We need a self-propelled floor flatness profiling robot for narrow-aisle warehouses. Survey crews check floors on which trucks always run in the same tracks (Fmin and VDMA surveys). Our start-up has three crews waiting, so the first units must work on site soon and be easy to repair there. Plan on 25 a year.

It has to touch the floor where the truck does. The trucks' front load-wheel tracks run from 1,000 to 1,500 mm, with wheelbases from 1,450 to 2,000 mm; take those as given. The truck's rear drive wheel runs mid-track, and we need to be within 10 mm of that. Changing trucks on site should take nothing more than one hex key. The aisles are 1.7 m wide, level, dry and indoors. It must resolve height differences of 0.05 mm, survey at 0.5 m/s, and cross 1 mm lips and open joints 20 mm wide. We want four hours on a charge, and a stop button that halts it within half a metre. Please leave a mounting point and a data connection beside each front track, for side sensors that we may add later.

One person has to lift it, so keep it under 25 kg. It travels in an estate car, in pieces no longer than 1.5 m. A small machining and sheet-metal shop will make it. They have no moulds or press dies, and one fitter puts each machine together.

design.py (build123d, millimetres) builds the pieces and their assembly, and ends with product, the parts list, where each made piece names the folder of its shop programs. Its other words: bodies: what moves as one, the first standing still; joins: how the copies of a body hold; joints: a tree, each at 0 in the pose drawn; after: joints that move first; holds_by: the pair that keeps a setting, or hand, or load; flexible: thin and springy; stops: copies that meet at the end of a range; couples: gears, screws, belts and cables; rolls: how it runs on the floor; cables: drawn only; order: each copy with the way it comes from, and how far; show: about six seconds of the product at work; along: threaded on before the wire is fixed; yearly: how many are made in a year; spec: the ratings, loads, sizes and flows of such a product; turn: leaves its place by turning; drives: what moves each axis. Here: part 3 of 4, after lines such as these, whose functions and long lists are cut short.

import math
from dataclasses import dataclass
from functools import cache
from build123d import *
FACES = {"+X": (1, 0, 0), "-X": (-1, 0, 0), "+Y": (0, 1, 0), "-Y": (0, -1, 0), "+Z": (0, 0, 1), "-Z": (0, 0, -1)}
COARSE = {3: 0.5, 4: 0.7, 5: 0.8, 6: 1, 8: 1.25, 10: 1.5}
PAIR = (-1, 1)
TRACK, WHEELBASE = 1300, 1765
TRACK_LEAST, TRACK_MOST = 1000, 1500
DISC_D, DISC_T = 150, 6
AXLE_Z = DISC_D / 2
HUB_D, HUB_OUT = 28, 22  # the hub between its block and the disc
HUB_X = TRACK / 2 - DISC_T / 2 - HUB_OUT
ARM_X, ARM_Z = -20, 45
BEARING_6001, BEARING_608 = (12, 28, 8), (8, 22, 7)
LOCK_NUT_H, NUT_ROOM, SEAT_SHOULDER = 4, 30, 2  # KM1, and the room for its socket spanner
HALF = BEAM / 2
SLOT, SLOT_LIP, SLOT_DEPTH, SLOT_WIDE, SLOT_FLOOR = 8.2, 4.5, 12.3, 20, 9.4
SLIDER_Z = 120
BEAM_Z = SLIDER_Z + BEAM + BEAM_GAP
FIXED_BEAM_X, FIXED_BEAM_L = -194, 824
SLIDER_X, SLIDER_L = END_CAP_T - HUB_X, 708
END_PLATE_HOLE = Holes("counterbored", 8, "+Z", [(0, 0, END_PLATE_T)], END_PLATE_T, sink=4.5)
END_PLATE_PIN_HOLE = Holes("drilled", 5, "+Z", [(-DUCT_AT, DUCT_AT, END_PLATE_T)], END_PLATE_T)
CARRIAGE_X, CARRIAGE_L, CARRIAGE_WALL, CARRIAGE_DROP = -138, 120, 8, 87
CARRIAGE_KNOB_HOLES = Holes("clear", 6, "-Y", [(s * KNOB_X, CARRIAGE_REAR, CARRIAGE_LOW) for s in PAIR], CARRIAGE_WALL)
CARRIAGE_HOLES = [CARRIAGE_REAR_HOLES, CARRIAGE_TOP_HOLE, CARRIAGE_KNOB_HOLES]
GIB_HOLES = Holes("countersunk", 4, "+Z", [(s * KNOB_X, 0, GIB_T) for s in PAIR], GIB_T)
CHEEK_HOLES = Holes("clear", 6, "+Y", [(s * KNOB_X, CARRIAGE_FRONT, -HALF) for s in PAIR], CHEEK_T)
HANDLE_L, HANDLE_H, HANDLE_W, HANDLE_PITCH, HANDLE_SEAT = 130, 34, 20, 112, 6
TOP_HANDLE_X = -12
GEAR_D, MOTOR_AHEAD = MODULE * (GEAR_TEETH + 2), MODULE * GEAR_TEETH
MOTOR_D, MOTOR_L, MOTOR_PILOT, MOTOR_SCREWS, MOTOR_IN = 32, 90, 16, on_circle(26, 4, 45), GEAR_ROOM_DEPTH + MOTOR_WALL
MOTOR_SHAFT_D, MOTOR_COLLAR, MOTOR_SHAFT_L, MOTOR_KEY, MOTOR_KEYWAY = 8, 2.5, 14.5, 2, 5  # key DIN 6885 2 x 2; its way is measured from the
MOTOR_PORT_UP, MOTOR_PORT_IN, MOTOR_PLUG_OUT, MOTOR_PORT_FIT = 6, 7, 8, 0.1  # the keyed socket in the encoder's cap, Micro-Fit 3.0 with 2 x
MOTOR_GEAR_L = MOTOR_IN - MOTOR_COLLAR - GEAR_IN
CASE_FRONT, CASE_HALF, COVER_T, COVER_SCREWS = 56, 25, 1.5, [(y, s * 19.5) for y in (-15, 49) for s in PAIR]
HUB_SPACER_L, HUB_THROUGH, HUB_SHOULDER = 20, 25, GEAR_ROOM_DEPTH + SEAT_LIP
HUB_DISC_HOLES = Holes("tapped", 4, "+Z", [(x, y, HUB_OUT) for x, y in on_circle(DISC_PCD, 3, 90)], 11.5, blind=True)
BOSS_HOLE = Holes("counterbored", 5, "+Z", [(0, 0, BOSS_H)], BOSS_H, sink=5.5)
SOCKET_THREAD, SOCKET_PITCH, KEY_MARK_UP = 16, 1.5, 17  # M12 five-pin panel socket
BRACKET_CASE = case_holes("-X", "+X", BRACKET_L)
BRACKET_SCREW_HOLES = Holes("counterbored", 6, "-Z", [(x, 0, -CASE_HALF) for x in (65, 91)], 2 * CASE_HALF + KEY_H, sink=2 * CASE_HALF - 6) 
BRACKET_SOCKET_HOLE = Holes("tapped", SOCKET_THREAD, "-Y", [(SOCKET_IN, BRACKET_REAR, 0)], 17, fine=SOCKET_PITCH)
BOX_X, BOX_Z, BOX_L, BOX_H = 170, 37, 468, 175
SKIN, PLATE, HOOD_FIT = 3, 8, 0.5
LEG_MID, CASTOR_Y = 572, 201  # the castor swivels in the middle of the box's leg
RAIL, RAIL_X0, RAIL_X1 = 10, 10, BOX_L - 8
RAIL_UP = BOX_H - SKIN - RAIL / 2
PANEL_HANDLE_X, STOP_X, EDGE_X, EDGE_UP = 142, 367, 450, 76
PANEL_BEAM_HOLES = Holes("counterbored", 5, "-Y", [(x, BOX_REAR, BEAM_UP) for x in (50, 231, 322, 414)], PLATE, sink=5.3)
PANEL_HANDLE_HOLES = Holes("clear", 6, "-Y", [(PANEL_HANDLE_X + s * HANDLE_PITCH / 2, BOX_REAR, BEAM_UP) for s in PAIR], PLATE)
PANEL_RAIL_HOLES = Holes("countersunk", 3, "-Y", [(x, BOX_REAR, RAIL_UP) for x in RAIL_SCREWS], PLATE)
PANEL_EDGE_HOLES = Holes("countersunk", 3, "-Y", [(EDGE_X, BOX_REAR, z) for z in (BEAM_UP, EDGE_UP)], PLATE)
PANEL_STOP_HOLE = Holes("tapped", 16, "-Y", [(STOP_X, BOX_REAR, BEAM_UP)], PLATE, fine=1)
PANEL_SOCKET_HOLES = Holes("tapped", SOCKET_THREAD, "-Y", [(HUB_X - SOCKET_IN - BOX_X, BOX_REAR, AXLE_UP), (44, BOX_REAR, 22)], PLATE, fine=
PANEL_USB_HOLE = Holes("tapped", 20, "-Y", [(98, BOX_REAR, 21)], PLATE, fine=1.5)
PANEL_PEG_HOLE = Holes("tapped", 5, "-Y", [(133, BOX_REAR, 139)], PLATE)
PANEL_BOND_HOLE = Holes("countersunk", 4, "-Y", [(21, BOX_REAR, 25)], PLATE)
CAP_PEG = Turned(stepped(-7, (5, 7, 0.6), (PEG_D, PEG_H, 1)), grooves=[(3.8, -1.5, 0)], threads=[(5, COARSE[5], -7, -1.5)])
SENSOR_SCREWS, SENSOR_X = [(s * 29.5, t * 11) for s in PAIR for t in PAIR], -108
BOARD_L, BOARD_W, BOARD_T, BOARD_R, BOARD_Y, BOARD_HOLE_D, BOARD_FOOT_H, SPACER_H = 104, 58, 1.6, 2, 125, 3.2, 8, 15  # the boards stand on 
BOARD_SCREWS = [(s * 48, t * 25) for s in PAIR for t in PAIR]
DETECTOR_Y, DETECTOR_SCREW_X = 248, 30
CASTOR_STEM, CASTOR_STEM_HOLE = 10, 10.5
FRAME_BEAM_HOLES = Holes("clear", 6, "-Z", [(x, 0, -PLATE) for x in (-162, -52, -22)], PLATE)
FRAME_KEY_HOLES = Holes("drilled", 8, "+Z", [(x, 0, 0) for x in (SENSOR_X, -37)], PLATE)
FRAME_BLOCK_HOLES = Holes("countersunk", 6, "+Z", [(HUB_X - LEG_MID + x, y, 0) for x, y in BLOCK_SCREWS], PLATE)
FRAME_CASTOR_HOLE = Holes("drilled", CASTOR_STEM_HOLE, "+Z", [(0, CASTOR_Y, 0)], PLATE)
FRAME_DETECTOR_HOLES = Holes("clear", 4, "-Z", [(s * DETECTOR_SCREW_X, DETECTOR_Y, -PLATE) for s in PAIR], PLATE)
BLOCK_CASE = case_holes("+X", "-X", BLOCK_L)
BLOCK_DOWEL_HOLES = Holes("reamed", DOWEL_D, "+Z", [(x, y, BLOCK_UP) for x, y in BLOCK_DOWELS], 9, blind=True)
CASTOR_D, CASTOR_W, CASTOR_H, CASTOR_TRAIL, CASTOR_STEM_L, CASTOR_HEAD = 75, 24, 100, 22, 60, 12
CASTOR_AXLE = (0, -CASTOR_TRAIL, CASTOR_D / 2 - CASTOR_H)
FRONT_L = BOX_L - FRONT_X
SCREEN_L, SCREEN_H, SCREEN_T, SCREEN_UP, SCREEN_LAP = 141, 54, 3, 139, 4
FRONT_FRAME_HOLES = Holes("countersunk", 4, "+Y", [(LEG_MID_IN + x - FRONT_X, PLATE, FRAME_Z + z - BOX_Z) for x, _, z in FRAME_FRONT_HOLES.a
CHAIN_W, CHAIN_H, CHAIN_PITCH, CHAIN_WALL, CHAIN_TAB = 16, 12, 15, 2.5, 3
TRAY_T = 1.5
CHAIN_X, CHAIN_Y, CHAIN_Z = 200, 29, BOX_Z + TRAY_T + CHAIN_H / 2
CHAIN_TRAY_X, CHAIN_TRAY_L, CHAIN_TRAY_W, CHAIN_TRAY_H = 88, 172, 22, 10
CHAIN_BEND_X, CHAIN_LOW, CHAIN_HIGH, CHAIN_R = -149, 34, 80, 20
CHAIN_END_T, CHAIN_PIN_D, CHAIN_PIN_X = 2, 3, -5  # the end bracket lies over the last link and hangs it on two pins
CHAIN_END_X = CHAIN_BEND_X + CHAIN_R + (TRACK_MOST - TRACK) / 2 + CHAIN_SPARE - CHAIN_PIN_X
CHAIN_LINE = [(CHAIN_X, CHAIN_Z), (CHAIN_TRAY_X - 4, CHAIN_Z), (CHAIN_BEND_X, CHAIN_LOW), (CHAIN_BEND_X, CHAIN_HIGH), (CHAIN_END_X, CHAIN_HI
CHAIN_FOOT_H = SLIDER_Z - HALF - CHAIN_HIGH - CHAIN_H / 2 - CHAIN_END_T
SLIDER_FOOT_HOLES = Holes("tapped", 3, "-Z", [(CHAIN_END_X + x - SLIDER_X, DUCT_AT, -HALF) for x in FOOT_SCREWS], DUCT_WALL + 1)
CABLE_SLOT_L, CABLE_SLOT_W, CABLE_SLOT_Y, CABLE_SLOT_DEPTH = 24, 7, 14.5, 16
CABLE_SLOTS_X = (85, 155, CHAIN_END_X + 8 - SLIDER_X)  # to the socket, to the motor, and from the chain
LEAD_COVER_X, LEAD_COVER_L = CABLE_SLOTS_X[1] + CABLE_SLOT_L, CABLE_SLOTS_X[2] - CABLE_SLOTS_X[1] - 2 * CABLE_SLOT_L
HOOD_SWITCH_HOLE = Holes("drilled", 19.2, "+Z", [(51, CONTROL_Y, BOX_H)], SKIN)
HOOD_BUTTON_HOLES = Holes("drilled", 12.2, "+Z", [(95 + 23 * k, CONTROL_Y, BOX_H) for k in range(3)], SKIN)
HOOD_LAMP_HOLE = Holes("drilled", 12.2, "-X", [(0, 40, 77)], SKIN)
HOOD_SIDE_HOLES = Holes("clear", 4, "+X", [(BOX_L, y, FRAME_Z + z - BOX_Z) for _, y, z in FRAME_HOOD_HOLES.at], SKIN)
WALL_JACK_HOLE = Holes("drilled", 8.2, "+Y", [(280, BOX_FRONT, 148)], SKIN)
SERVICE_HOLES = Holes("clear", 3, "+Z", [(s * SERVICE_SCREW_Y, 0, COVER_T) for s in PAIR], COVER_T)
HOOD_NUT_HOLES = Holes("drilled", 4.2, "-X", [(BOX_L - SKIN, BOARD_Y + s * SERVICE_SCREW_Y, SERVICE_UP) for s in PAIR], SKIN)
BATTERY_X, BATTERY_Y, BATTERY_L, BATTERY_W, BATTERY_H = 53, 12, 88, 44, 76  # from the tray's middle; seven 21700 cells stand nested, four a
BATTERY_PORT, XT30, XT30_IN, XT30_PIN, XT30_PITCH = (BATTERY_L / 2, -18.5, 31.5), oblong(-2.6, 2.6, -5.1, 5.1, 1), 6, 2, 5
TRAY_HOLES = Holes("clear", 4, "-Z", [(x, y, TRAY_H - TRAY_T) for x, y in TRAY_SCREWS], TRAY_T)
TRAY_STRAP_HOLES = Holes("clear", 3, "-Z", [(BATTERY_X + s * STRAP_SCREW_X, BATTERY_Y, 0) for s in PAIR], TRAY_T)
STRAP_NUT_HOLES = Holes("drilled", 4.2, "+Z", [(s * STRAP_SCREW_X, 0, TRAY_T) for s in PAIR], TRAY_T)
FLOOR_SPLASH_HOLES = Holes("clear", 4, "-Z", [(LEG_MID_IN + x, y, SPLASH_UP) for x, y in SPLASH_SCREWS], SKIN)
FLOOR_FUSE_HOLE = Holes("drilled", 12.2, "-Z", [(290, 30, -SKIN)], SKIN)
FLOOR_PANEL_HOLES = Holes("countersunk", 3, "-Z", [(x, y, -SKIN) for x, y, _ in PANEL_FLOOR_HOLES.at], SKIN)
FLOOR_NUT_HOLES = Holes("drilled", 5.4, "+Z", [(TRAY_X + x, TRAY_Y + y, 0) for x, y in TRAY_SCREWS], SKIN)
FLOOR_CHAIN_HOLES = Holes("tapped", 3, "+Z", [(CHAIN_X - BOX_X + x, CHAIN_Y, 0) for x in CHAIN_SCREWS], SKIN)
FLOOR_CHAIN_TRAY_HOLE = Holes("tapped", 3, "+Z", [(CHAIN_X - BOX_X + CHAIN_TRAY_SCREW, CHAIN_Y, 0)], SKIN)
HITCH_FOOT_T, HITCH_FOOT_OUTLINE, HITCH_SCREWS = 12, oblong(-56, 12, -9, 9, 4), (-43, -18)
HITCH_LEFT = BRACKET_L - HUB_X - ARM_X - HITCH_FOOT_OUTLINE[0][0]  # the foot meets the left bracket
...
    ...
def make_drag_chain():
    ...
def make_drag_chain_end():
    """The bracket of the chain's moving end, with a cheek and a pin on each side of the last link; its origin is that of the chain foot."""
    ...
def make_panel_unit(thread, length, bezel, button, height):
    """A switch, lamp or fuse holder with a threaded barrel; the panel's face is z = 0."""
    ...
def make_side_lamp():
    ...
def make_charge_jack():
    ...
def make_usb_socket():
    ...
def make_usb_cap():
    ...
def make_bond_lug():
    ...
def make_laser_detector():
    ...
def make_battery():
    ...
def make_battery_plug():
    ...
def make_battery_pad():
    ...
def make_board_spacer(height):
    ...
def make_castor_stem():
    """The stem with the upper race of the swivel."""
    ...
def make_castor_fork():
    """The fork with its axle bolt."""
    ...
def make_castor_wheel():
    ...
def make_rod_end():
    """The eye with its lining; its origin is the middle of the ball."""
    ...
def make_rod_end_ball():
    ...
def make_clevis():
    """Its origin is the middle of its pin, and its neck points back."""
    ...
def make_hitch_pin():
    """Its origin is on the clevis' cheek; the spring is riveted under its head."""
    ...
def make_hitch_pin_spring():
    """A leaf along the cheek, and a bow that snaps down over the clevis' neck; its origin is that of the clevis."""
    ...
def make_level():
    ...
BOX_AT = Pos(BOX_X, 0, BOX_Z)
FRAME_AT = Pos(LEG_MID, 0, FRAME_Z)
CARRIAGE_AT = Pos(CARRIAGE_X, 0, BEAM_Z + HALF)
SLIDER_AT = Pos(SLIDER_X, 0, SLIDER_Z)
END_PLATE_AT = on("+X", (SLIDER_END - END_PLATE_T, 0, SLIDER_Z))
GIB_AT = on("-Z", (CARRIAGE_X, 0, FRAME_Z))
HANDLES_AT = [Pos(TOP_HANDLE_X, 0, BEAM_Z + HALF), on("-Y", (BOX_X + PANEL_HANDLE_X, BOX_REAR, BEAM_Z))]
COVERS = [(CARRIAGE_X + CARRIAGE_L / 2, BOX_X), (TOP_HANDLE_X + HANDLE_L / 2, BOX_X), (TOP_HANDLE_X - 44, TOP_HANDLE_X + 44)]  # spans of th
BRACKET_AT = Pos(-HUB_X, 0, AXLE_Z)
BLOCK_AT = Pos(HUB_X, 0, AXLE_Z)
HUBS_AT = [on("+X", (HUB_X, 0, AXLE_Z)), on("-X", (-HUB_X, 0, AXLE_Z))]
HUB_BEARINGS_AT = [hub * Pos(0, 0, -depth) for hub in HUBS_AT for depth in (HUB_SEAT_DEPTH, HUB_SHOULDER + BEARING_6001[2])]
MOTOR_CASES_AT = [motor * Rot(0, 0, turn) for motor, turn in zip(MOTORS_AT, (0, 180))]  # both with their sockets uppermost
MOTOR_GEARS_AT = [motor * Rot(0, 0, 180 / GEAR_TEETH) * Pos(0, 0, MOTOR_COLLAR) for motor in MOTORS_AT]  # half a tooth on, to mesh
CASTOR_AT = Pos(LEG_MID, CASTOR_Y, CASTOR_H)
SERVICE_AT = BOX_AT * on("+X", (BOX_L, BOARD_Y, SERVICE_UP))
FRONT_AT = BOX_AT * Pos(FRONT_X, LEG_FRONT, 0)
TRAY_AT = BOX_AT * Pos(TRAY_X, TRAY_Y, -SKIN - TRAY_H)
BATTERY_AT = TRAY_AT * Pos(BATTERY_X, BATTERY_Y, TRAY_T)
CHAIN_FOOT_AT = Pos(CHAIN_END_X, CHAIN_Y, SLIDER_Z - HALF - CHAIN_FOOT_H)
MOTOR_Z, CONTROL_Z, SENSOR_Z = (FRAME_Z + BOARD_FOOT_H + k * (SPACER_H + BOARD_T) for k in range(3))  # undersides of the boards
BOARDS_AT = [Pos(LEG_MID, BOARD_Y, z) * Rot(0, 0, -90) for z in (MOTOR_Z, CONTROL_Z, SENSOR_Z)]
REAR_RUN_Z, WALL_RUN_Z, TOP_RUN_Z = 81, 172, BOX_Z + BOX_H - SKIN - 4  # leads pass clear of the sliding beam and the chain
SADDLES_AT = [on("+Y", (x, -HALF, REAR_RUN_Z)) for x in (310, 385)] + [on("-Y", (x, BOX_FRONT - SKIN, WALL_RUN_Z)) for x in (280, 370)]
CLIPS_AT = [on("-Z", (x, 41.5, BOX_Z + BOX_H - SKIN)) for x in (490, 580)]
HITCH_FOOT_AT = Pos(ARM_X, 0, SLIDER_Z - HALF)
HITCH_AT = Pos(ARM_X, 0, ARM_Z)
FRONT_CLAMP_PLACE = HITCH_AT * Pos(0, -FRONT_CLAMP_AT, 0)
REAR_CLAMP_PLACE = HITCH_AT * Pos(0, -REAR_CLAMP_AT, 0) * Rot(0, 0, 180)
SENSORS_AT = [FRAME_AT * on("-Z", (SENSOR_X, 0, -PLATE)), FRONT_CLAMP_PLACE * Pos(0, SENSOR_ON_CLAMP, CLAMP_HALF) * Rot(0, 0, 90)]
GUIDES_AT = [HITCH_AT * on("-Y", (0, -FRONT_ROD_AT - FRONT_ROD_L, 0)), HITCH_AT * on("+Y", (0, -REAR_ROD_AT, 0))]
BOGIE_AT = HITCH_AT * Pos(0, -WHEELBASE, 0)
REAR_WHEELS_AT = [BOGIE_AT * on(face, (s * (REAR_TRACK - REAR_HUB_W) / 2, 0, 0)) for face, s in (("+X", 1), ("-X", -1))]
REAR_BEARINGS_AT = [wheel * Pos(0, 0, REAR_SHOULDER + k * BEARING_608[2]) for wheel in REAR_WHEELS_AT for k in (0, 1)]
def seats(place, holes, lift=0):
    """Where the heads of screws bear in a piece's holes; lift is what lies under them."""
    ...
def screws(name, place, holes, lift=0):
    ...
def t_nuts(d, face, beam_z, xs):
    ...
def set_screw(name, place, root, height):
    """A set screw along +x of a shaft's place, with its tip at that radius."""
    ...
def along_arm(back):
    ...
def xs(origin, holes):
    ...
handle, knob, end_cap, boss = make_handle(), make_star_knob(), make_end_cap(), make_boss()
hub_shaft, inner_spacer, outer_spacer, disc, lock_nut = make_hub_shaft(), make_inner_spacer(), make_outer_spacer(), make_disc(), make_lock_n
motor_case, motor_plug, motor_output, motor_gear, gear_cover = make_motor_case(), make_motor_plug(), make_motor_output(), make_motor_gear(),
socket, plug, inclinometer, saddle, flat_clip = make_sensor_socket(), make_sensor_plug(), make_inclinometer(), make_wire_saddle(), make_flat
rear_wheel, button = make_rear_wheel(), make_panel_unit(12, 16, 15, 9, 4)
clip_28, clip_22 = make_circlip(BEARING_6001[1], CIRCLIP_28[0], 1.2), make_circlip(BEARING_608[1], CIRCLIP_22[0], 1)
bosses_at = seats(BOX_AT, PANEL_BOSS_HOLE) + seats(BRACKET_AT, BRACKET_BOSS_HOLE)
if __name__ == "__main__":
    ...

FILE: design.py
    buttons_at = seats(BOX_AT, HOOD_BUTTON_HOLES)
    cases, clamps = [(BLOCK_AT, BLOCK_CASE), (BRACKET_AT, BRACKET_CASE)], [(FRONT_CLAMP_PLACE, FRONT_CLAMP), (REAR_CLAMP_PLACE, REAR_CLAMP)]
    bond_at = seats(BOX_AT, PANEL_BOND_HOLE, -PLATE)[0] * Rot(0, 180, 0)
    flip = Rot(180, 0, 0)
    assembly = Compound(children=[
        Pos(FIXED_BEAM_X, 0, BEAM_Z) * make_fixed_beam(),  # Fixed beam-1
        SLIDER_AT * make_sliding_beam(),  # Sliding beam-1
        *[on("-X", (x, 0, z)) * end_cap for x, z in ((FIXED_BEAM_X, BEAM_Z), (SLIDER_X, SLIDER_Z))],  # End cap
        on("-Y", (COVERS[0][0], -HALF, BEAM_Z)) * make_slot_cover(COVERS[0][1] - COVERS[0][0]),  # Rear slot cover-1
        Pos(COVERS[1][0], 0, BEAM_Z + HALF) * make_slot_cover(COVERS[1][1] - COVERS[1][0]),  # Top slot cover-1
        Pos(COVERS[2][0], 0, BEAM_Z + HALF) * make_slot_cover(COVERS[2][1] - COVERS[2][0]),  # Handle slot cover-1
        SLIDER_AT * on("+Y", (LEAD_COVER_X, HALF, 0)) * make_slot_cover(LEAD_COVER_L),  # Lead slot cover-1
        *[SLIDER_AT * Pos(x, CABLE_SLOT_Y, -HALF) * make_cable_grommet() for x in CABLE_SLOTS_X],  # Cable grommet
        END_PLATE_AT * make_end_plate(),  # End plate-1
        *screws("End screw", END_PLATE_AT, END_PLATE_HOLE),  # End screw
        *screws("End pin", END_PLATE_AT, END_PLATE_PIN_HOLE, -12),  # End pin
        CARRIAGE_AT * make_carriage(),  # Carriage-1
        *[screw for holes in CARRIAGE_HOLES[:2] for screw in screws("Carriage screw", CARRIAGE_AT, holes)],  # Carriage screw
        *[nut for holes in CARRIAGE_HOLES[:2] for nut in t_nuts(6, holes.face, BEAM_Z, xs(CARRIAGE_X, holes))],  # Beam nut
        CARRIAGE_AT * make_carriage_cheek(),  # Carriage cheek-1
        *screws("Cheek washer", CARRIAGE_AT, CHEEK_HOLES),  # Cheek washer
        *screws("Cheek screw", CARRIAGE_AT, CHEEK_HOLES, WASHERS[FASTENERS["Cheek washer"]][2]),  # Cheek screw
        *t_nuts(6, "+Y", BEAM_Z, xs(CARRIAGE_X, CHEEK_HOLES)),  # Beam nut
        GIB_AT * make_gib(),  # Gib-1
        *screws("Gib screw", GIB_AT, GIB_HOLES),  # Gib screw
        *t_nuts(4, "-Z", BEAM_Z, xs(CARRIAGE_X, GIB_HOLES)),  # Gib nut
        on("-Y", (CARRIAGE_X, SLOT_LIP - HALF, SLIDER_Z)) * make_clamp_bar(),  # Clamp bar-1
        *screws("Knob washer", CARRIAGE_AT, CARRIAGE_KNOB_HOLES),  # Knob washer
        *[at * knob for at in seats(CARRIAGE_AT, CARRIAGE_KNOB_HOLES, WASHERS["ISO7089 M6"][2])],  # Clamp knob
        *[at * handle for at in HANDLES_AT],  # Handle
        *[HANDLES_AT[0] * Pos(s * HANDLE_PITCH / 2, 0, HANDLE_SEAT) * fastener("Top handle screw") for s in PAIR],  # Top handle screw
        *t_nuts(6, "+Z", BEAM_Z, [TOP_HANDLE_X + s * HANDLE_PITCH / 2 for s in PAIR]),  # Beam nut
        *screws("Panel handle screw", BOX_AT, PANEL_HANDLE_HOLES, HANDLE_SEAT),  # Panel handle screw
        *t_nuts(6, "-Y", BEAM_Z, xs(BOX_X, PANEL_HANDLE_HOLES)),  # Beam nut

        BLOCK_AT * make_hub_block(),  # Hub block-1
        *screws("Block screw", FRAME_AT, FRAME_BLOCK_HOLES),  # Block screw
        *screws("Block dowel", BLOCK_AT, BLOCK_DOWEL_HOLES, PLATE - 16),  # Block dowel
        BRACKET_AT * make_left_bracket(),  # Left bracket-1
        *screws("Bracket screw", BRACKET_AT, BRACKET_SCREW_HOLES),  # Bracket screw
        *t_nuts(6, "-Z", SLIDER_Z, xs(-HUB_X, BRACKET_SCREW_HOLES)),  # Bracket nut
        seats(BRACKET_AT, BRACKET_CASE["nut"], -1)[0] * make_bore_plug(),  # Bore plug-1
        *[at * hub_shaft for at in HUBS_AT],  # Hub shaft
        *[at * make_bearing_inner(*BEARING_6001) for at in HUB_BEARINGS_AT],  # Hub bearing inner
        *[at * make_bearing_outer(*BEARING_6001) for at in HUB_BEARINGS_AT],  # Hub bearing outer
        *[at * Pos(0, 0, BEARING_6001[2]) * inner_spacer for at in HUB_BEARINGS_AT[::2]],  # Inner spacer
        *[at * Pos(0, 0, BEARING_6001[2]) * outer_spacer for at in HUB_BEARINGS_AT[::2]],  # Outer spacer
        *[at * Pos(0, 0, -HUB_SHOULDER) * clip_28 for at in HUBS_AT],  # Circlip
        *[at * flip * lock_nut for at in HUB_BEARINGS_AT[::2]],  # Lock nut
        *[at * motor_case for at in MOTOR_CASES_AT],  # Motor case
        *[at * Pos(0, MOTOR_PORT_UP, -MOTOR_L) * motor_plug for at in MOTOR_CASES_AT],  # Motor plug
        *[at * Pos(0, 0, -MOTOR_COLLAR) * motor_output for at in MOTOR_GEARS_AT],  # Motor output
        *[screw for at, case in cases for screw in screws("Motor screw", at, case["motor screws"])],  # Motor screw
        *[at * motor_gear for at in MOTOR_GEARS_AT],  # Motor gear
        *[at * Pos(0, 0, MOTOR_GEAR_L) * fastener("End washer") for at in MOTOR_GEARS_AT],  # End washer
        *[at * Pos(0, 0, MOTOR_GEAR_L + 1) * fastener("End washer screw") for at in MOTOR_GEARS_AT],  # End washer screw
        *[at * gear_cover for at in HUBS_AT],  # Gear cover
        *[screw for at, case in cases for screw in screws("Cover screw", at, case["cover screws"], COVER_T)],  # Cover screw
        *[at * Pos(0, 0, HUB_OUT) * disc for at in HUBS_AT],  # Disc
        *[screw for at in HUBS_AT for screw in screws("Disc screw", at, HUB_DISC_HOLES, DISC_T)],  # Disc screw
        *[at * boss for at in bosses_at],  # Boss
        *[screw for at in bosses_at for screw in screws("Boss screw", at, BOSS_HOLE)],  # Boss screw

        FRAME_AT * make_base_frame(),  # Base frame-1
        *screws("Frame screw", FRAME_AT, FRAME_BEAM_HOLES),  # Frame screw
        *t_nuts(6, "-Z", BEAM_Z, xs(LEG_MID, FRAME_BEAM_HOLES)),  # Beam nut
        *screws("Frame pin", FRAME_AT, FRAME_KEY_HOLES, -PLATE),  # Frame pin
        CASTOR_AT * make_castor_post(),  # Castor post-1
        CASTOR_AT * make_castor_stem(),  # Castor stem-1
        CASTOR_AT * make_castor_fork(),  # Castor fork-1
        CASTOR_AT * on("+X", CASTOR_AXLE) * make_castor_wheel(),  # Castor wheel-1
        *screws("Castor washer", FRAME_AT, FRAME_CASTOR_HOLE),  # Castor washer
        *screws("Castor nut", FRAME_AT, FRAME_CASTOR_HOLE, WASHERS["ISO7089 M10"][2]),  # Castor nut
        BOX_AT * make_rear_panel(),  # Rear panel-1
        *screws("Edge screw", BOX_AT, PANEL_EDGE_HOLES),  # Edge screw
        *t_nuts(3, "-Y", BEAM_Z, [BOX_X + EDGE_X]),  # Edge nut
        *screws("Panel screw", BOX_AT, PANEL_BEAM_HOLES),  # Panel screw
        *t_nuts(5, "-Y", BEAM_Z, xs(BOX_X, PANEL_BEAM_HOLES)),  # Panel nut
        *[at * socket for at in seats(BOX_AT, PANEL_SOCKET_HOLES) + seats(BRACKET_AT, BRACKET_SOCKET_HOLE)],  # Sensor socket
        seats(BOX_AT, PANEL_USB_HOLE)[0] * make_usb_socket(),  # USB socket-1
        seats(BOX_AT, PANEL_PEG_HOLE)[0] * make_cap_peg(),  # Cap peg-1
        seats(BOX_AT, PANEL_PEG_HOLE, 1)[0] * make_usb_cap(),  # USB cap-1
        seats(BOX_AT, PANEL_STOP_HOLE)[0] * make_panel_unit(16, 40, 22, 16, 5),  # Stop button-1
        *screws("Bond screw", BOX_AT, PANEL_BOND_HOLE),  # Bond screw
        bond_at * make_bond_lug(),  # Bond lug-1
        bond_at * Pos(0, 0, 0.8) * fastener("Bond nut"),  # Bond nut-1
        BOX_AT * make_hood(),  # Hood-1
        BOX_AT * make_hood_wall(),  # Hood wall-1
        BOX_AT * Pos(RAIL_X0, RAIL / 2 - HALF, RAIL_UP) * make_hood_rail(),  # Hood rail-1
        *screws("Rail screw", BOX_AT, PANEL_RAIL_HOLES),  # Rail screw
        *screws("Hood screw", BOX_AT, HOOD_SIDE_HOLES),  # Hood screw
        *screws("Service nut", BOX_AT, HOOD_NUT_HOLES),  # Service nut
        SERVICE_AT * make_service_cover(),  # Service cover-1
        *screws("Service screw", SERVICE_AT, SERVICE_HOLES),  # Service screw
        seats(BOX_AT, HOOD_SWITCH_HOLE)[0] * make_panel_unit(19, 26, 25, 17, 4),  # Main switch-1
        seats(BOX_AT, HOOD_SWITCH_HOLE, -SKIN)[0] * flip * make_nut(19, 22, 3),  # Switch nut-1
        *[at * button for at in buttons_at[:2]],  # Push button
        buttons_at[2] * make_panel_unit(12, 16, 15, 8, 7),  # Top lamp-1
        seats(BOX_AT, HOOD_LAMP_HOLE)[0] * make_side_lamp(),  # Side lamp-1
        seats(BOX_AT, FLOOR_FUSE_HOLE)[0] * make_panel_unit(12, 30, 15, 12, 9),  # Fuse holder-1
        *[at * flip * make_nut(12, 14, 2.5) for holes in (HOOD_BUTTON_HOLES, HOOD_LAMP_HOLE, FLOOR_FUSE_HOLE) for at in seats(BOX_AT, holes, -SKIN)],  # Barrel nut
        seats(BOX_AT, WALL_JACK_HOLE)[0] * make_charge_jack(),  # Charge jack-1
        seats(BOX_AT, WALL_JACK_HOLE, -SKIN)[0] * flip * fastener("Jack nut"),  # Jack nut-1
        FRONT_AT * make_front_plate(),  # Front plate-1
        FRONT_AT * on("+Y", (FRONT_L / 2, 0.2, SCREEN_UP)) * make_screen(),  # Screen-1
        *screws("Front screw", FRONT_AT, FRONT_FRAME_HOLES),  # Front screw
        BOX_AT * make_floor(),  # Floor-1
        *screws("Floor screw", BOX_AT, FLOOR_PANEL_HOLES),  # Floor screw
        *screws("Splash screw", BOX_AT, FLOOR_SPLASH_HOLES),  # Splash screw
        *screws("Tray nut", BOX_AT, FLOOR_NUT_HOLES),  # Tray nut
        TRAY_AT * make_battery_tray(),  # Battery tray-1
        *screws("Tray screw", TRAY_AT, TRAY_HOLES),  # Tray screw
        BATTERY_AT * make_battery(),  # Battery-1
        BATTERY_AT * on("+X", BATTERY_PORT) * make_battery_plug(),  # Battery plug-1
        *[at * saddle for at in SADDLES_AT],  # Wire saddle
        *[at * flat_clip for at in CLIPS_AT],  # Flat clip
        BATTERY_AT * Pos(0, 0, BATTERY_H) * make_battery_pad(),  # Battery pad-1
        BATTERY_AT * make_battery_strap(),  # Battery strap-1
        *screws("Strap nut", BATTERY_AT, STRAP_NUT_HOLES),  # Strap nut
        *screws("Strap screw", TRAY_AT, TRAY_STRAP_HOLES),  # Strap screw
        Pos(CHAIN_TRAY_X, CHAIN_Y, BOX_Z) * make_chain_tray(),  # Chain tray-1
        *screws("Chain tray screw", BOX_AT, FLOOR_CHAIN_TRAY_HOLE, TRAY_T),  # Chain tray screw
        Pos(CHAIN_X, CHAIN_Y, CHAIN_Z) * make_drag_chain(),  # Drag chain-1
        *screws("Chain screw", BOX_AT, FLOOR_CHAIN_HOLES, TRAY_T + CHAIN_TAB),  # Chain screw
        CHAIN_FOOT_AT * make_drag_chain_end(),  # Drag chain end-1
        CHAIN_FOOT_AT * make_chain_foot(),  # Chain foot-1
        *screws("Chain foot screw", SLIDER_AT, SLIDER_FOOT_HOLES, CHAIN_FOOT_H + CHAIN_END_T + CHAIN_TAB),  # Chain foot screw
        *[at * inclinometer for at in SENSORS_AT],  # Inclinometer
        *[at * Pos(x, y, SENSOR_FOOT_T) * fastener("Sensor screw") for at in SENSORS_AT for x, y in SENSOR_SCREWS],  # Sensor screw
        *[at * on("+X", (SENSOR_L / 2 + 8, 0, SENSOR_PORT_UP)) * plug for at in SENSORS_AT],  # Sensor plug
        seats(BOX_AT, PANEL_SOCKET_HOLES, 4)[1] * plug,  # Sensor plug-3
        FRAME_AT * Pos(0, DETECTOR_Y, 0) * make_laser_detector(),  # Laser detector-1
        *screws("Detector screw", FRAME_AT, FRAME_DETECTOR_HOLES),  # Detector screw
        BOARDS_AT[0] * make_motor_board(),  # Motor board-1
        BOARDS_AT[1] * make_control_board(),  # Control board-1
        BOARDS_AT[2] * make_sensor_board(),  # Sensor board-1
        *[BOARDS_AT[0] * Pos(x, y, -BOARD_FOOT_H) * make_board_spacer(BOARD_FOOT_H) for x, y in BOARD_SCREWS],  # Board foot
        *[at * Pos(x, y, BOARD_T) * make_board_spacer(SPACER_H) for at in BOARDS_AT[:2] for x, y in BOARD_SCREWS],  # Board spacer
        *[BOARDS_AT[2] * Pos(x, y, BOARD_T) * fastener("Board screw") for x, y in BOARD_SCREWS],  # Board screw

        HITCH_FOOT_AT * make_hitch_foot(),  # Hitch foot-1
        *screws("Hitch screw", HITCH_FOOT_AT, HITCH_FOOT_HOLES),  # Hitch screw
        HITCH_FOOT_AT * on("-Z") * make_t_nut(6, HITCH_SCREWS),  # Hitch foot nut-1
        HITCH_AT * Pos(0, 0, EYE_H) * make_hitch_post(),  # Hitch post-1
        HITCH_AT * make_rod_end(),  # Rod end-1
        HITCH_AT * on("+X") * make_rod_end_ball(),  # Rod end ball-1
        HITCH_AT * make_clevis(),  # Clevis-1
        HITCH_AT * on("+X", (CLEVIS_W / 2, 0, 0)) * make_hitch_pin(),  # Hitch pin-1
        HITCH_AT * make_hitch_pin_spring(),  # Hitch pin spring-1
        along_arm(CLEVIS_L) * fastener("Clevis nut"),  # Clevis nut-1
        along_arm(NOSE_AT) * make_hitch_nose(),  # Hitch nose-1
        along_arm(FRONT_ROD_AT) * make_front_rod(),  # Front rod-1
        GUIDES_AT[0] * make_front_guide(),  # Front guide-1
        GUIDES_AT[1] * make_rear_guide(),  # Rear guide-1
        *[screw for at in GUIDES_AT for screw in screws("Guide screw", at, GUIDE_HOLE)],  # Guide screw
        along_arm(FRONT_CLAMP_AT) * make_outer_tube(),  # Outer tube-1
        along_arm(INNER_TUBE_AT) * make_inner_tube(),  # Inner tube-1
        *[HITCH_AT * on("+X", (-OUTER_TUBE_D / 2, -back, 0)) * fastener("Tube pin") for back in TUBE_PINS],  # Tube pin
        FRONT_CLAMP_PLACE * make_front_clamp_cap(),  # Front clamp cap-1
        FRONT_CLAMP_PLACE * make_front_clamp_base(),  # Front clamp base-1
        *screws("Clamp screw", FRONT_CLAMP_PLACE, FRONT_CLAMP.cap_holes),  # Clamp screw
        REAR_CLAMP_PLACE * make_rear_clamp_cap(),  # Rear clamp cap-1
        REAR_CLAMP_PLACE * make_rear_clamp_base(),  # Rear clamp base-1
        *screws("Clamp screw", REAR_CLAMP_PLACE, REAR_CLAMP.cap_holes),  # Clamp screw
        *[at * on("-Z", (0, -DOG_AT, -clamp.tube / 2)) * make_dog_screw() for at, clamp in clamps],  # Dog screw
        *[key for at, clamp in clamps for key in screws("Rod key", at, clamp.key_hole, -clamp.key_hole.depth)],  # Rod key
        along_arm(REAR_ROD_AT) * make_rear_rod(),  # Rear rod-1
        *screws("Rod nut", BOGIE_AT, BOGIE_ROD_HOLE),  # Rod nut
        BOGIE_AT * make_bogie_block(),  # Bogie block-1
        seats(BOGIE_AT, BOGIE_LEVEL_SEAT, -BOGIE_LEVEL_SEAT.depth)[0] * make_level(),  # Level-1
        BOGIE_AT * Rot(0, -90, 0) * make_rear_axle(),  # Rear axle-1
        set_screw("Axle set screw", BOGIE_AT * Rot(0, -90, 0), AXLE_D / 2 - FLAT_DEPTH, 0),  # Axle set screw-1
        *[at * rear_wheel for at in REAR_WHEELS_AT],  # Rear wheel
        *[at * make_bearing_inner(*BEARING_608) for at in REAR_BEARINGS_AT],  # Rear bearing inner
        *[at * make_bearing_outer(*BEARING_608) for at in REAR_BEARINGS_AT],  # Rear bearing outer
        *[at * Pos(0, 0, REAR_CLIP) * clip_22 for at in REAR_WHEELS_AT],  # Wheel circlip
        *[at * Pos(0, 0, REAR_CLIP) * fastener("Axle washer") for at in REAR_WHEELS_AT],  # Axle washer
        *[at * Pos(0, 0, REAR_CLIP + 1) * fastener("Axle screw") for at in REAR_WHEELS_AT],  # Axle screw
    ])


# ================================================================ Product
def copies(name, first, last=None):
    """Names of copies: the first so many, or from first to last."""
    return [f"{name}-{k}" for k in (range(first, last + 1) if last else range(1, first + 1))]


def one(*names):
    return [f"{name}-1" for name in names]


def put(names, face=None, travel=30, **more):
    step = {"put": [names] if isinstance(names, str) else names, **more}
    return {**step, "from": FACES.get(face, face), "travel": travel} if face else step


def bearing(where, k):
    return [f"{where} bearing inner-{k}", f"{where} bearing outer-{k}"]


def hub_steps(k, outward, inward):
    return [put(bearing("Hub", 2 * k - 1), outward, 60), put([f"Inner spacer-{k}", f"Outer spacer-{k}"], outward, 50), put(bearing("Hub", 2 * k), outward),
            put(f"Circlip-{k}", outward), put(f"Hub shaft-{k}", outward, 70), put(f"Lock nut-{k}", inward, 70),
            put([f"Motor case-{k}", f"Motor output-{k}"], inward, 110), put(copies("Motor screw", 4 * k - 3, 4 * k), outward), put(f"Motor plug-{k}", inward, 10),
            put(f"Motor gear-{k}", outward), put(f"End washer-{k}", outward), put(f"End washer screw-{k}", outward),
            put(f"Gear cover-{k}", outward), put(copies("Cover screw", 4 * k - 3, 4 * k), outward)]


def clamp_steps(where, k):
    return [{"group": f"clamp base {k}", "steps": [put(f"{where} clamp base-1"), put(f"Rod key-{k}", "+Z")]},
            put(f"@clamp base {k}", "-Z"), put(f"Dog screw-{k}", "-Z"), put(f"{where} clamp cap-1", "+Z"), put(copies("Clamp screw", 4 * k - 3, 4 * k), "+Z", 40)]

def wheel_steps(k, outward):
    wheel = [put(f"Rear wheel-{k}"), put(bearing("Rear", 2 * k - 1), outward), put(bearing("Rear", 2 * k), outward), put(f"Wheel circlip-{k}", outward)]
    return [{"group": f"wheel {k}", "steps": wheel}, put(f"@wheel {k}", outward), put(f"Axle washer-{k}", outward), put(f"Axle screw-{k}", outward)]


def thread(male, d, pitch, start, end):
    point = lambda p: list(p) if isinstance(p, tuple) else [0, 0, p]
    return {"male": male, "d": d, "pitch": pitch, "from": point(start), "to": point(end)}


def tapped(*tables):
    return [thread(False, h.size, h.pitch, at, tuple(Vector(at) - Vector(FACES[h.face]) * h.depth)) for h in tables for at in h.at]


def made(name, material, finish, **more):
    return {name: {"folder": name.lower().replace(" ", "_"), "material": material, "finish": finish, **more}}


def bought(name, what, finish, material, grams=None, **more):
    return {name: {"bought": what, "finish": finish, "material": material, **({"grams": grams} if grams else {}), **more}}


def male(sizes):
    return [thread(True, *t) for t in sizes.threads]


def route(d, finish, *corners, body="frame", bend=0):
    """A cable along straights between corners, with bends of that radius, or of a little over three diameters."""
    points = [Vector(c) for c in corners]
    ways = [(b - a).normalized() for a, b in zip(points, points[1:])]
    through = [(points[0], ways[0])]
    for corner, a, b in zip(points[1:], ways, ways[1:]):
        back = (bend or 3.1 * d) * math.tan(math.radians(a.get_angle(b)) / 2)
        through += [(corner - a * back, a), (corner + b * back, b)]
    through.append((points[-1], ways[-1]))
    kept = [t for t, before in zip(through, [None, *through]) if not before or (t[0] - before[0]).length > 0.5]
    return {"d": d, "finish": finish, "through": [[body, [round(v, 2) for v in p], [round(v, 3) for v in w]] for p, w in kept]}


def spliced(*runs):
    return {**runs[0], "through": [point for run in runs for point in run["through"]]}


def loop(d, finish, *points):
    """A cable that hangs freely through points (body, place), and leaves its ends along the first and last stretch."""
    places = [Vector(p) for _, p in points]
    ways = [(places[min(k + 1, len(places) - 1)] - places[max(k - 1, 0)]).normalized() for k in range(len(places))]
    return {"d": d, "finish": finish, "through": [[body, list(p), [round(v, 3) for v in w]] for (body, p), w in zip(points, ways)]}


AL, SHEET, PROFILE, STAINLESS, ACETAL = "aluminium 6061-T6", "aluminium 5052-H32", "aluminium 6063-T6", "stainless steel 303", "acetal (POM)"
RED, WHITE, SATIN, BRIGHT, BLACK = "#7a1c20 paint", "white paint", "aluminium", "stainless steel", "black plastic"
ALLOY, SOFT_SHEET = "alloy steel 42CrMo4", "aluminium 3003-H14"
SIDES = (("right", 1), ("left", 2))
MOTOR = "DC planetary gear motor 32 mm, 24 V 25 W, 50:1, with encoder, six-way socket and keyed shaft 8"
CASTOR = "swivel castor 75 x 24, polyurethane tyre, height 100, stem M10 x 60"
ROD_END = "rod end ISO 12240-4 series E, size 8, female M8, steel on PTFE"
SPRING_BOLT = "folding spring bolt for clevis DIN 71752 G 8 x 16"
CHAIN = "drag chain 16 x 12, bend radius 20, links that snap open, with end brackets"

# Connectors of the boards: the board, the place along it from its middle to the rear, and its left edge (-1) or the right edge (1), which faces the service cover
PORTS = {
    "socket 1": (SENSOR_Z, 25, -1), "inclinometer": (SENSOR_Z, 10, -1), "socket 2": (SENSOR_Z, -5, -1), "socket 3": (SENSOR_Z, -20, -1), "detector": (SENSOR_Z, -35, -1), "sensor link": (SENSOR_Z, 28, 1),
    "USB": (CONTROL_Z, -36, -1), "hood controls": (CONTROL_Z, -28, 1), "to motor board": (CONTROL_Z, 0, 1), "to sensor board": (CONTROL_Z, 28, 1),
    "battery": (MOTOR_Z, 36, -1), "stop button": (MOTOR_Z, 20, -1), "right motor": (MOTOR_Z, -6, -1), "left motor": (MOTOR_Z, -28, -1), "hood power": (MOTOR_Z, 33, 1), "motor link": (MOTOR_Z, 0, 1)}
MOTOR_PLUG_X, MOTOR_PLUG_Z = HUB_X - MOTOR_IN - MOTOR_L - MOTOR_PLUG_OUT, AXLE_Z + MOTOR_PORT_UP
SLOT_RUN_Y, MOTOR_RUN_Z, SOCKET_RUN_Z = 11.3, SLIDER_Z - 2.5, SLIDER_Z + 2.5  # the two leads lie one above the other in the sliding beam's front slot
LANES = {"socket 3": -16.7, "left motor": -12.2, "socket 2": -7.2, "USB": -2.9}  # side by side in the saddles on the rear panel


def port(name, x=None, aside=0):
    """The mouth of a board's connector, or the point in line with it at that x."""
    z, along, edge = PORTS[name]
    return (LEG_MID + edge * (BOARD_W / 2 - 1) if x is None else x, BOARD_Y - along + aside, z + BOARD_T + 3)


def up_into(name, x, y, z, aside=0):
    """The last corners of a lead: up through the frame's slot from that place, forward, and into a connector on the left edge."""
    return (x, y, z), (x, y, port(name)[2]), port(name, x, aside), port(name, None, aside)


def along_panel(name, x, y, z):
    """The corners of a lead that leaves its lane along the rear panel at that x, and rises at that y to pass under the frame."""
    return (x, LANES[name], REAR_RUN_Z), (x, y, REAR_RUN_Z), (x, y, z)


def down_into(name, lane, aside):
    """The last corners of a lead of the hood: from its lane under the top, down the right wall, and into a connector behind the service cover."""
    x = 664.5 - lane
    return (x, lane, TOP_RUN_Z), (x, port(name, x, aside)[1], TOP_RUN_Z), port(name, x, aside), port(name, None, aside)


def along_wall(name, lane, aside):
    """The same, from the saddles on the hood's front wall on."""
    return (400, lane, WALL_RUN_Z), (400, lane, TOP_RUN_Z), *down_into(name, lane, aside)


def through_chain(name, d, finish, y, x, rise, z, from_board, to_end):
    """A lead to the sliding beam: down from its lane along the panel at x, through the drag chain at y, up through the beam's window at rise, and along its front slot at z."""
    return spliced(route(d, finish, *from_board[::-1], (x, LANES[name], REAR_RUN_Z), (x, y, CHAIN_Z + 2.5), (CHAIN_X, y, CHAIN_Z + 0.9)),
                   route(d, finish, (CHAIN_TRAY_X + 20, y, CHAIN_Z), *[(along, y, up) for along, up in CHAIN_LINE[1:-1]], (CHAIN_BEND_X + CHAIN_R, y, CHAIN_HIGH), bend=CHAIN_R),
                   route(d, finish, (CHAIN_END_X - 30, y, CHAIN_HIGH), (rise, y, CHAIN_HIGH), (rise, CABLE_SLOT_Y, 97), (rise, CABLE_SLOT_Y, z), (rise - 18, SLOT_RUN_Y, z),
                         (to_end[0][0] + 18, SLOT_RUN_Y, z), *to_end, body="sliding beam"))


FLOOR_LOOP = [(214, -74, 59), (216, -96, 55), (233, -133, 29), (251, -175, 10), (252, -205, 3), (227, -215, 3), (203, -194, 4), (177, -176, 8), (122, -187, 22), (86, -235, 25), (75, -283, 18), (87, -331, 6),
              (119, -354, 3), (164, -323, 10), (196, -266, 35), (202, -215, 65), (176, -200, 100), (127, -214, 118)]
ARM_LOOP = [(64, -259, 122), (7, -310, 112), (-15, -339, 102), (-20, -364, 98), (-20, -378, 98)]

product = {
    "name": "Floor flatness profiling robot",
    "yearly": 25,
    "pieces": {
        **made("Fixed beam", PROFILE, SATIN), **made("Sliding beam", PROFILE, SATIN), **made("End plate", AL, SATIN), **made("Carriage", AL, RED),
        **made("Carriage cheek", ACETAL, BLACK), **made("Gib", "brass C360", "brass"), **made("Clamp bar", ALLOY, "zinc steel"), **made("Left bracket", AL, RED), **made("Hub block", AL, SATIN),
        **made("Motor gear", "brass C360", "brass"), **made("Gear cover", SHEET, SATIN), **made("Castor post", AL, SATIN),
        **made("Hub shaft", STAINLESS, BRIGHT), **made("Inner spacer", STAINLESS, BRIGHT), **made("Outer spacer", STAINLESS, BRIGHT),
        **made("Disc", "stainless steel 420", BRIGHT), **made("Boss", STAINLESS, BRIGHT), **made("Chain foot", ACETAL, BLACK), **made("Chain tray", SHEET, RED),
        **made("Rear panel", AL, RED, threads=tapped(PANEL_PEG_HOLE)), **made("Cap peg", STAINLESS, BRIGHT, threads=male(CAP_PEG)),
        **made("Base frame", AL, SATIN), **made("Front plate", AL, RED), **made("Screen", "acrylic", "white plastic"),
        **made("Hood", SOFT_SHEET, WHITE), **made("Hood wall", SOFT_SHEET, WHITE), **made("Hood rail", AL, WHITE), **made("Service cover", SHEET, WHITE), **made("Floor", SHEET, WHITE),
        **made("Battery tray", SHEET, SATIN), **made("Battery strap", SHEET, SATIN),
        **made("Sensor board", "FR4", "green plastic"), **made("Control board", "FR4", "green plastic"), **made("Motor board", "FR4", "green plastic"),
        **made("Hitch foot", AL, "black anodised aluminium"), **made("Hitch post", STAINLESS, BRIGHT, threads=male(HITCH_POST)),
        **made("Hitch nose", STAINLESS, BRIGHT, threads=male(HITCH_NOSE)), **made("Front rod", AL, SATIN, threads=tapped(FRONT_ROD_HOLE)),
        **made("Front guide", ACETAL, "white plastic"), **made("Rear guide", ACETAL, "white plastic"),
        **made("Outer tube", AL, SATIN), **made("Inner tube", "stainless steel 304", BRIGHT),
        **made("Front clamp cap", AL, SATIN), **made("Front clamp base", AL, SATIN), **made("Rear clamp cap", AL, SATIN), **made("Rear clamp base", AL, SATIN),
        **made("Rear rod", STAINLESS, BRIGHT, threads=male(REAR_ROD)), **made("Bogie block", AL, SATIN, threads=tapped(BOGIE_ROD_HOLE)),
        **made("Rear axle", STAINLESS, BRIGHT), **made("Rear wheel", ACETAL, "white plastic"),

        **{name: {"bought": what, "finish": BRIGHT} for name, what in FASTENERS.items()},
        **{f"{where} bearing {ring}": {"bought": what} for where, what in (("Hub", "BEARING 6001"), ("Rear", "BEARING 608")) for ring in ("inner", "outer")},
        **bought("Circlip", "circlip DIN 472 28 x 1.2", "blackened steel", "spring steel", flexible=True),
        **bought("Wheel circlip", "circlip DIN 472 22 x 1", "blackened steel", "spring steel", flexible=True),
        **{name: {"bought": f"slotted spring pin ISO 8752, {d} x {length}", "finish": "blackened steel", "material": "spring steel"} for name, (d, length) in SPRING_PINS.items()},
        **bought("Dog screw", "set screw with dog point ISO 4028, M4 x 6", BRIGHT, "stainless steel 304", threads=[thread(True, 4, 0.7, DOG_SCREW_L - DOG_L, 0)]),
        **bought("Lock nut", "bearing lock nut KM1, M12 x 1", BRIGHT, "steel C45", threads=[thread(False, 12, 1, 0, LOCK_NUT_H)]),
        **{name: {"bought": f"T-nut slot 8, M{d}", "finish": "zinc steel", "material": "steel C45", "threads": [thread(False, d, COARSE[d], -3, -10.5)]}
           for name, d in (("Beam nut", 6), ("Bracket nut", 6), ("Gib nut", 4), ("Panel nut", 5), ("Edge nut", 3))},
        **bought("Hitch foot nut", "double T-nut slot 8, 2 x M6 at 25", "zinc steel", "steel C45", threads=[thread(False, 6, 1, (x, 0, -3), (x, 0, -10.5)) for x in HITCH_SCREWS]),
        **{f"{where} slot cover": {"bought": "slot 8 cover strip, cut to length", "finish": "light grey plastic", "material": "PP", "flexible": True} for where in ("Rear", "Top", "Handle", "Lead")},
        **bought("End cap", "end cap for profile 40 x 40", BLACK, "PA6"), **bought("Bore plug", "flush blanking plug 30", BLACK, "LDPE"),
        **bought("Cable grommet", f"split oblong grommet for a slot {CABLE_SLOT_L} x {CABLE_SLOT_W}", "black rubber", "rubber EPDM"), **bought("Handle", "bridge handle 112, M6", BLACK, "PA6-GF30"),
        **bought("Clamp knob", "star knob 32 with stud M6 x 20", BLACK, "PA6-GF30", 18, threads=[thread(True, 6, 1, 0, -20)]),
        **bought("Drag chain", CHAIN, BLACK, "PA6", 61), **bought("Drag chain end", CHAIN, BLACK, "PA6", 2),
        **bought("Sensor socket", "M12 five-pin panel socket, M16 x 1.5, 4 A", BRIGHT, "brass C360", 20, inside=BLACK, threads=[thread(True, SOCKET_THREAD, SOCKET_PITCH, 0, -8), thread(False, 12, 1, 4, -4)]),
        **bought("Sensor plug", "M12 five-pin plug, moulded on its lead", "dark grey plastic", "TPU", 15, threads=[thread(True, 12, 1, 0, -7)]),
        **bought("USB socket", "USB B panel socket IP67, M20 x 1.5", BLACK, "PA6", 18, threads=[thread(True, 20, 1.5, 0, -8)]),
        **bought("USB cap", "dust cap of the USB socket, with lanyard", "black rubber", "TPE", 5),
        **bought("Stop button", "latching push button 16 mm, white, 36 V 5 A", "white plastic", "PC", 16, threads=[thread(True, 16, 1, 0, -12)]),
        **bought("Main switch", "latching push button 19 mm, 36 V 5 A", BRIGHT, STAINLESS, 28, threads=[thread(True, 19, 1, 0, -12)]),
        **bought("Push button", "push button 12 mm, 24 V 0.1 A", BRIGHT, STAINLESS, 8, threads=[thread(True, 12, 0.75, 0, -10)]),
        **bought("Top lamp", "LED indicator 12 mm, green, 2 V 5 mA", "#8fe8a8 plastic", "PC", 5, threads=[thread(True, 12, 0.75, 0, -10)]),
        **bought("Side lamp", "LED signal lamp 12 mm with long lens, green, 2 V 5 mA", "#4fd67c plastic", "PC", 10, threads=[thread(True, 12, 0.75, 0, -10)]),
        **bought("Fuse holder", "panel fuse holder 5 x 20 with fuse T 5 A", BLACK, "PBT-GF30 V0", 8, threads=[thread(True, 12, 0.75, 0, -10)]),
        **bought("Switch nut", "panel nut M19 x 1", BRIGHT, STAINLESS, threads=[thread(False, 19, 1, 0, 3)]),
        **bought("Barrel nut", "panel nut M12 x 0.75", BRIGHT, "brass C360", threads=[thread(False, 12, 0.75, 0, 2.5)]),
        "Charge jack": {"bought": "JACK 5.5x2.1"},
        **bought("Bond lug", "solder lug M4", "tin", "brass C260"),
        **bought("Battery", "lithium-ion battery 25.2 V 5 Ah, 7 x 21700, with protection board, thermistor and XT30 socket", "blue plastic", "PVC", 560),
        **bought("Battery plug", "XT30 plug, keyed, 15 A", "yellow plastic", "PA6", 2), **bought("Wire saddle", "self-adhesive wire saddle 18 x 12", "white plastic", "PA6"),
        **bought("Battery pad", "self-adhesive foam tape 3 mm", "black foam", "foam"), **bought("Flat clip", "self-adhesive flat cable clip 22 x 5", "white plastic", "PA6"),
        **{name: {"bought": f"hexagon spacer M3 x {h}, male and female", "finish": "brass", "material": "brass C360", "threads": [thread(True, 3, 0.5, 0, -6), thread(False, 3, 0.5, h, h - 6)]}
           for name, h in (("Board foot", BOARD_FOOT_H), ("Board spacer", SPACER_H))},
        **bought("Inclinometer", "servo inclinometer, 5 degrees, RS-485, 12 V 0.4 W", "#c9a23f paint", AL, 170, threads=[thread(False, 12, 1, (SENSOR_L / 2 + 8, 0, SENSOR_PORT_UP), (SENSOR_L / 2, 0, SENSOR_PORT_UP))]),
        **bought("Laser detector", "laser line receiver, photodiode row, RS-485, 12 V 0.6 W", BLACK, "ABS", 130, threads=[thread(False, 4, 0.7, (s * DETECTOR_SCREW_X, 0, 0), (s * DETECTOR_SCREW_X, 0, 10)) for s in PAIR]),
        **bought("Motor case", MOTOR, "blackened steel", "steel C45", 390, threads=[thread(False, 3, 0.5, (x, y, 0), (x, y, -7)) for x, y in MOTOR_SCREWS]),
        **bought("Motor output", MOTOR, BRIGHT, "steel C45", 12, threads=[thread(False, 4, 0.7, MOTOR_SHAFT_L, MOTOR_SHAFT_L - 9)]),
        **bought("Motor plug", "Micro-Fit 3.0 plug, 2 x 3, keyed, with latch, 5 A", BLACK, "PA6", 2),
        **bought("Castor stem", CASTOR, "zinc steel", "steel C45", 85, threads=[thread(True, CASTOR_STEM, COARSE[CASTOR_STEM], CASTOR_STEM_L, 0)]),
        **bought("Castor fork", CASTOR, "zinc steel", "steel DC01", 130), **bought("Castor wheel", CASTOR, "dark grey rubber", "PA6", 75),
        **bought("Rod end", ROD_END, "zinc steel", "steel C45", threads=[thread(False, 8, COARSE[8], EYE_H, EYE_H - EYE_THREAD)]), **bought("Rod end ball", ROD_END, BRIGHT, "bearing steel 100Cr6"),
        **bought("Clevis", "clevis DIN 71752 G 8 x 16, M8", "zinc steel", "free-cutting steel 11SMnPb30", threads=[thread(False, 8, COARSE[8], (0, -CLEVIS_L, 0), (0, -CLEVIS_THROAT, 0))]),
        **bought("Hitch pin", SPRING_BOLT, "zinc steel", "steel C45"), **bought("Hitch pin spring", SPRING_BOLT, "zinc steel", "spring steel", flexible=True),
        **bought("Level", "bull's-eye spirit level 21", "white plastic", "acrylic", 3)},
    "bodies": {
        "frame": one("Fixed beam", "Base frame"),
        "sliding beam": one("Sliding beam", "End plate", "End screw", "End pin", "Left bracket", "Bore plug", "Chain foot", "Drag chain end", "Lead slot cover")
        + ["End cap-2", "Outer spacer-2", "Circlip-2", "Motor case-2", "Motor plug-2", "Gear cover-2", "Boss-2", "Boss screw-2", "Sensor socket-3"] + copies("Motor screw", 5, 8) + copies("Cover screw", 5, 8)
        + copies("Cable grommet", 3) + copies("Bracket screw", 2) + copies("Bracket nut", 2) + copies("Hub bearing outer", 3, 4) + copies("Chain foot screw", 2),
        **{f"{side} disc": [f"{name}-{k}" for name in ("Hub shaft", "Inner spacer", "Lock nut", "Disc")] + copies("Hub bearing inner", 2 * k - 1, 2 * k) + copies("Disc screw", 3 * k - 2, 3 * k) for side, k in SIDES},
        **{f"{side} motor shaft": [f"{name}-{k}" for name in ("Motor output", "Motor gear", "End washer", "End washer screw")] for side, k in SIDES},
        "castor": one("Castor fork"), "castor wheel": one("Castor wheel"),
        "hitch foot": one("Hitch foot", "Hitch foot nut") + copies("Hitch screw", 2), "hitch post": one("Hitch post", "Rod end"),
        "front rod": one("Rod end ball", "Clevis", "Hitch pin", "Hitch pin spring", "Clevis nut", "Hitch nose", "Front rod", "Front guide", "Guide screw"),
        "arm": one("Outer tube", "Inner tube", "Front clamp cap", "Front clamp base", "Rear clamp cap", "Rear clamp base") + ["Inclinometer-2", "Sensor plug-2"]
        + copies("Tube pin", 2) + copies("Dog screw", 2) + copies("Rod key", 2) + copies("Clamp screw", 8) + copies("Sensor screw", 5, 8),
        "bogie": one("Rear rod", "Rear guide", "Rod nut", "Bogie block", "Level", "Rear axle", "Axle set screw") + ["Guide screw-2"] + copies("Rear bearing inner", 4) + copies("Axle washer", 2) + copies("Axle screw", 2),
        "right rear wheel": one("Rear wheel", "Wheel circlip") + copies("Rear bearing outer", 2),
        "left rear wheel": ["Rear wheel-2", "Wheel circlip-2"] + copies("Rear bearing outer", 3, 4)},
    # Lock nuts, set screws, the studs of nose and post, and all screws in turning parts are set with thread-locker, which is not among the joins
    "joins": [
        ["Hood wall-1", "Hood-1", "weld"], ["Hood rail-1", "Hood-1", "weld"],  # TIG stitches inside
        ["Screen-1", "Front plate-1", "glue"], ["Level-1", "Bogie block-1", "glue"], ["Battery pad-1", "Battery-1", "glue"],
        *[[saddle, "Rear panel-1", "glue"] for saddle in copies("Wire saddle", 2)], *[[saddle, "Hood wall-1", "glue"] for saddle in copies("Wire saddle", 3, 4)],
        *[[clip, "Hood-1", "glue"] for clip in copies("Flat clip", 2)],
        ["Battery plug-1", "Battery-1", "press"],  # its split contacts grip, and it is pulled by hand
        ["End cap-1", "Fixed beam-1", "press"], ["End cap-2", "Sliding beam-1", "press"], ["Bore plug-1", "Left bracket-1", "press"], ["USB cap-1", "Cap peg-1", "press"],
        ["End pin-1", "End plate-1", "press"], ["Rod key-1", "Front clamp base-1", "press"], ["Rod key-2", "Rear clamp base-1", "press"],
        *[[cover, "Fixed beam-1", "snap"] for cover in one("Rear slot cover", "Top slot cover", "Handle slot cover")], ["Lead slot cover-1", "Sliding beam-1", "snap"],
        *[[f"Motor plug-{k}", f"Motor case-{k}", "snap"] for _, k in SIDES], ["Hitch pin spring-1", "Clevis-1", "snap"],
        # The tray, strap and service nuts are self-clinching; the grommets, the plugs and the USB cap are pushed home by hand
        *[[copy, host, "press"] for name, count, host in (("Frame pin", 2, "Base frame-1"), ("Block dowel", 2, "Hub block-1"), ("Tray nut", 4, "Floor-1"), ("Strap nut", 2, "Battery strap-1"), ("Service nut", 2, "Hood-1"),
                                                          ("Cable grommet", 3, "Sliding beam-1"), ("Tube pin", 2, "Outer tube-1"), ("Tube pin", 2, "Inner tube-1")) for copy in copies(name, count)],
        *[[tube, f"{where} clamp {half}-1", "clamp"] for tube, where in (("Outer tube-1", "Front"), ("Inner tube-1", "Rear")) for half in ("cap", "base")]],
    "joints": [
        {"name": "right disc", "type": "hinge", "on": "frame", "moves": "right disc", "at": [HUB_X - HUB_SHOULDER, 0, AXLE_Z], "axis": [-1, 0, 0]},
        {"name": "right motor shaft", "type": "hinge", "on": "frame", "moves": "right motor shaft", "at": [HUB_X - MOTOR_IN, MOTOR_AHEAD, AXLE_Z], "axis": [-1, 0, 0]},
        {"name": "castor", "type": "hinge", "on": "frame", "moves": "castor", "at": [LEG_MID, CASTOR_Y, CASTOR_H - CASTOR_HEAD], "axis": [0, 0, 1]},
        {"name": "castor wheel", "type": "hinge", "on": "castor", "moves": "castor wheel", "at": [LEG_MID, CASTOR_Y - CASTOR_TRAIL, CASTOR_D / 2], "axis": [-1, 0, 0]},
        {"name": "track", "type": "slide", "on": "frame", "moves": "sliding beam", "at": [CARRIAGE_X, 0, SLIDER_Z], "axis": [-1, 0, 0], "range": [TRACK_LEAST - TRACK, TRACK_MOST - TRACK],
         "after": {"hitch setting": TRACK_LEAST / 2 - TRACK / 2 - ARM_X}, "holds_by": ["Clamp bar-1", "Sliding beam-1"]},
        {"name": "left disc", "type": "hinge", "on": "sliding beam", "moves": "left disc", "at": [HUB_SHOULDER - HUB_X, 0, AXLE_Z], "axis": [-1, 0, 0]},
        {"name": "left motor shaft", "type": "hinge", "on": "sliding beam", "moves": "left motor shaft", "at": [MOTOR_IN - HUB_X, MOTOR_AHEAD, AXLE_Z], "axis": [-1, 0, 0]},
        {"name": "hitch setting", "type": "slide", "on": "sliding beam", "moves": "hitch foot", "at": [ARM_X, 0, SLIDER_Z - HALF], "axis": [1, 0, 0],
         "range": [HITCH_LEFT, HITCH_RIGHT], "holds_by": ["Hitch foot nut-1", "Sliding beam-1"]},
        {"name": "hitch swivel", "type": "hinge", "on": "hitch foot", "moves": "hitch post", "at": [ARM_X, 0, SLIDER_Z - HALF - HITCH_FOOT_T], "axis": [0, 0, 1], "range": [-60, 60], "holds_by": "load"},
        {"name": "hitch", "type": "ball", "on": "hitch post", "moves": "front rod", "at": [ARM_X, 0, ARM_Z], "axis": [1, 0, 0], "range": {"tilt": [-4, 4], "lean": [-4, 4], "turn": [-15, 90]}, "holds_by": "load"},
        {"name": "front slide", "type": "slide", "on": "front rod", "moves": "arm", "at": [ARM_X, -FRONT_CLAMP_AT, ARM_Z], "axis": [0, -1, 0], "range": [-FRONT_IN, FRONT_OUT], "holds_by": ["Front clamp cap-1", "Front rod-1"]},
        {"name": "rear slide", "type": "slide", "on": "arm", "moves": "bogie", "at": [ARM_X, -REAR_CLAMP_AT, ARM_Z], "axis": [0, -1, 0], "range": [-REAR_IN, REAR_OUT], "holds_by": ["Rear clamp cap-1", "Rear rod-1"]},
        *[{"name": name, "type": "hinge", "on": "bogie", "moves": name, "at": [ARM_X + s * REAR_TRACK / 2, -WHEELBASE, ARM_Z], "axis": [-1, 0, 0]} for name, s in (("right rear wheel", 1), ("left rear wheel", -1))]],
    "stops": [
        {"joint": "track", "at": TRACK_LEAST - TRACK, "between": ["End plate-1", "Base frame-1"]}, {"joint": "track", "at": TRACK_MOST - TRACK, "between": ["End plate-1", "Gib-1"]},
        {"joint": "hitch setting", "at": HITCH_LEFT, "between": ["Hitch foot-1", "Left bracket-1"]}, {"joint": "hitch setting", "at": HITCH_RIGHT, "between": ["Hitch foot nut-1", "End plate-1"]},
        {"joint": "front slide", "at": -FRONT_IN, "between": ["Front guide-1", "Inner tube-1"]}, {"joint": "front slide", "at": FRONT_OUT, "between": ["Front rod-1", "Rod key-1"]},
        {"joint": "rear slide", "at": -REAR_IN, "between": ["Rod nut-1", "Rear clamp cap-1"]}, {"joint": "rear slide", "at": REAR_OUT, "between": ["Rear rod-1", "Rod key-2"]}],
    "couples": [{"follows": f"{side} motor shaft", "drive": f"{side} disc", "ratio": -1, "between": [f"Motor gear-{k}", f"Hub shaft-{k}"]} for side, k in SIDES],
    # 45 mN m at 5400 rpm, 58 at the limit of 1.64 A; 50:1, 72 % with the spur gears. A disc carries 64 to 85 N, and climbs a lip of 1 with 0.8 to 1.05 N m; both stalled do not lift the nose, which weighs with 5.3 N m.
    "drives": [{"joint": f"{side} disc", "by": [f"Motor case-{k}", f"Motor output-{k}"], "rated": 1.6, "peak": 2.1, "speed": 650} for side, k in SIDES],
    "rolls": {"along": [0, 1, 0], "driven_by": "right disc",
              "wheels": [["right disc", "Disc-1"], ["left disc", "Disc-2"], ["castor wheel", "Castor wheel-1"], ["right rear wheel", "Rear wheel-1"], ["left rear wheel", "Rear wheel-2"]]},
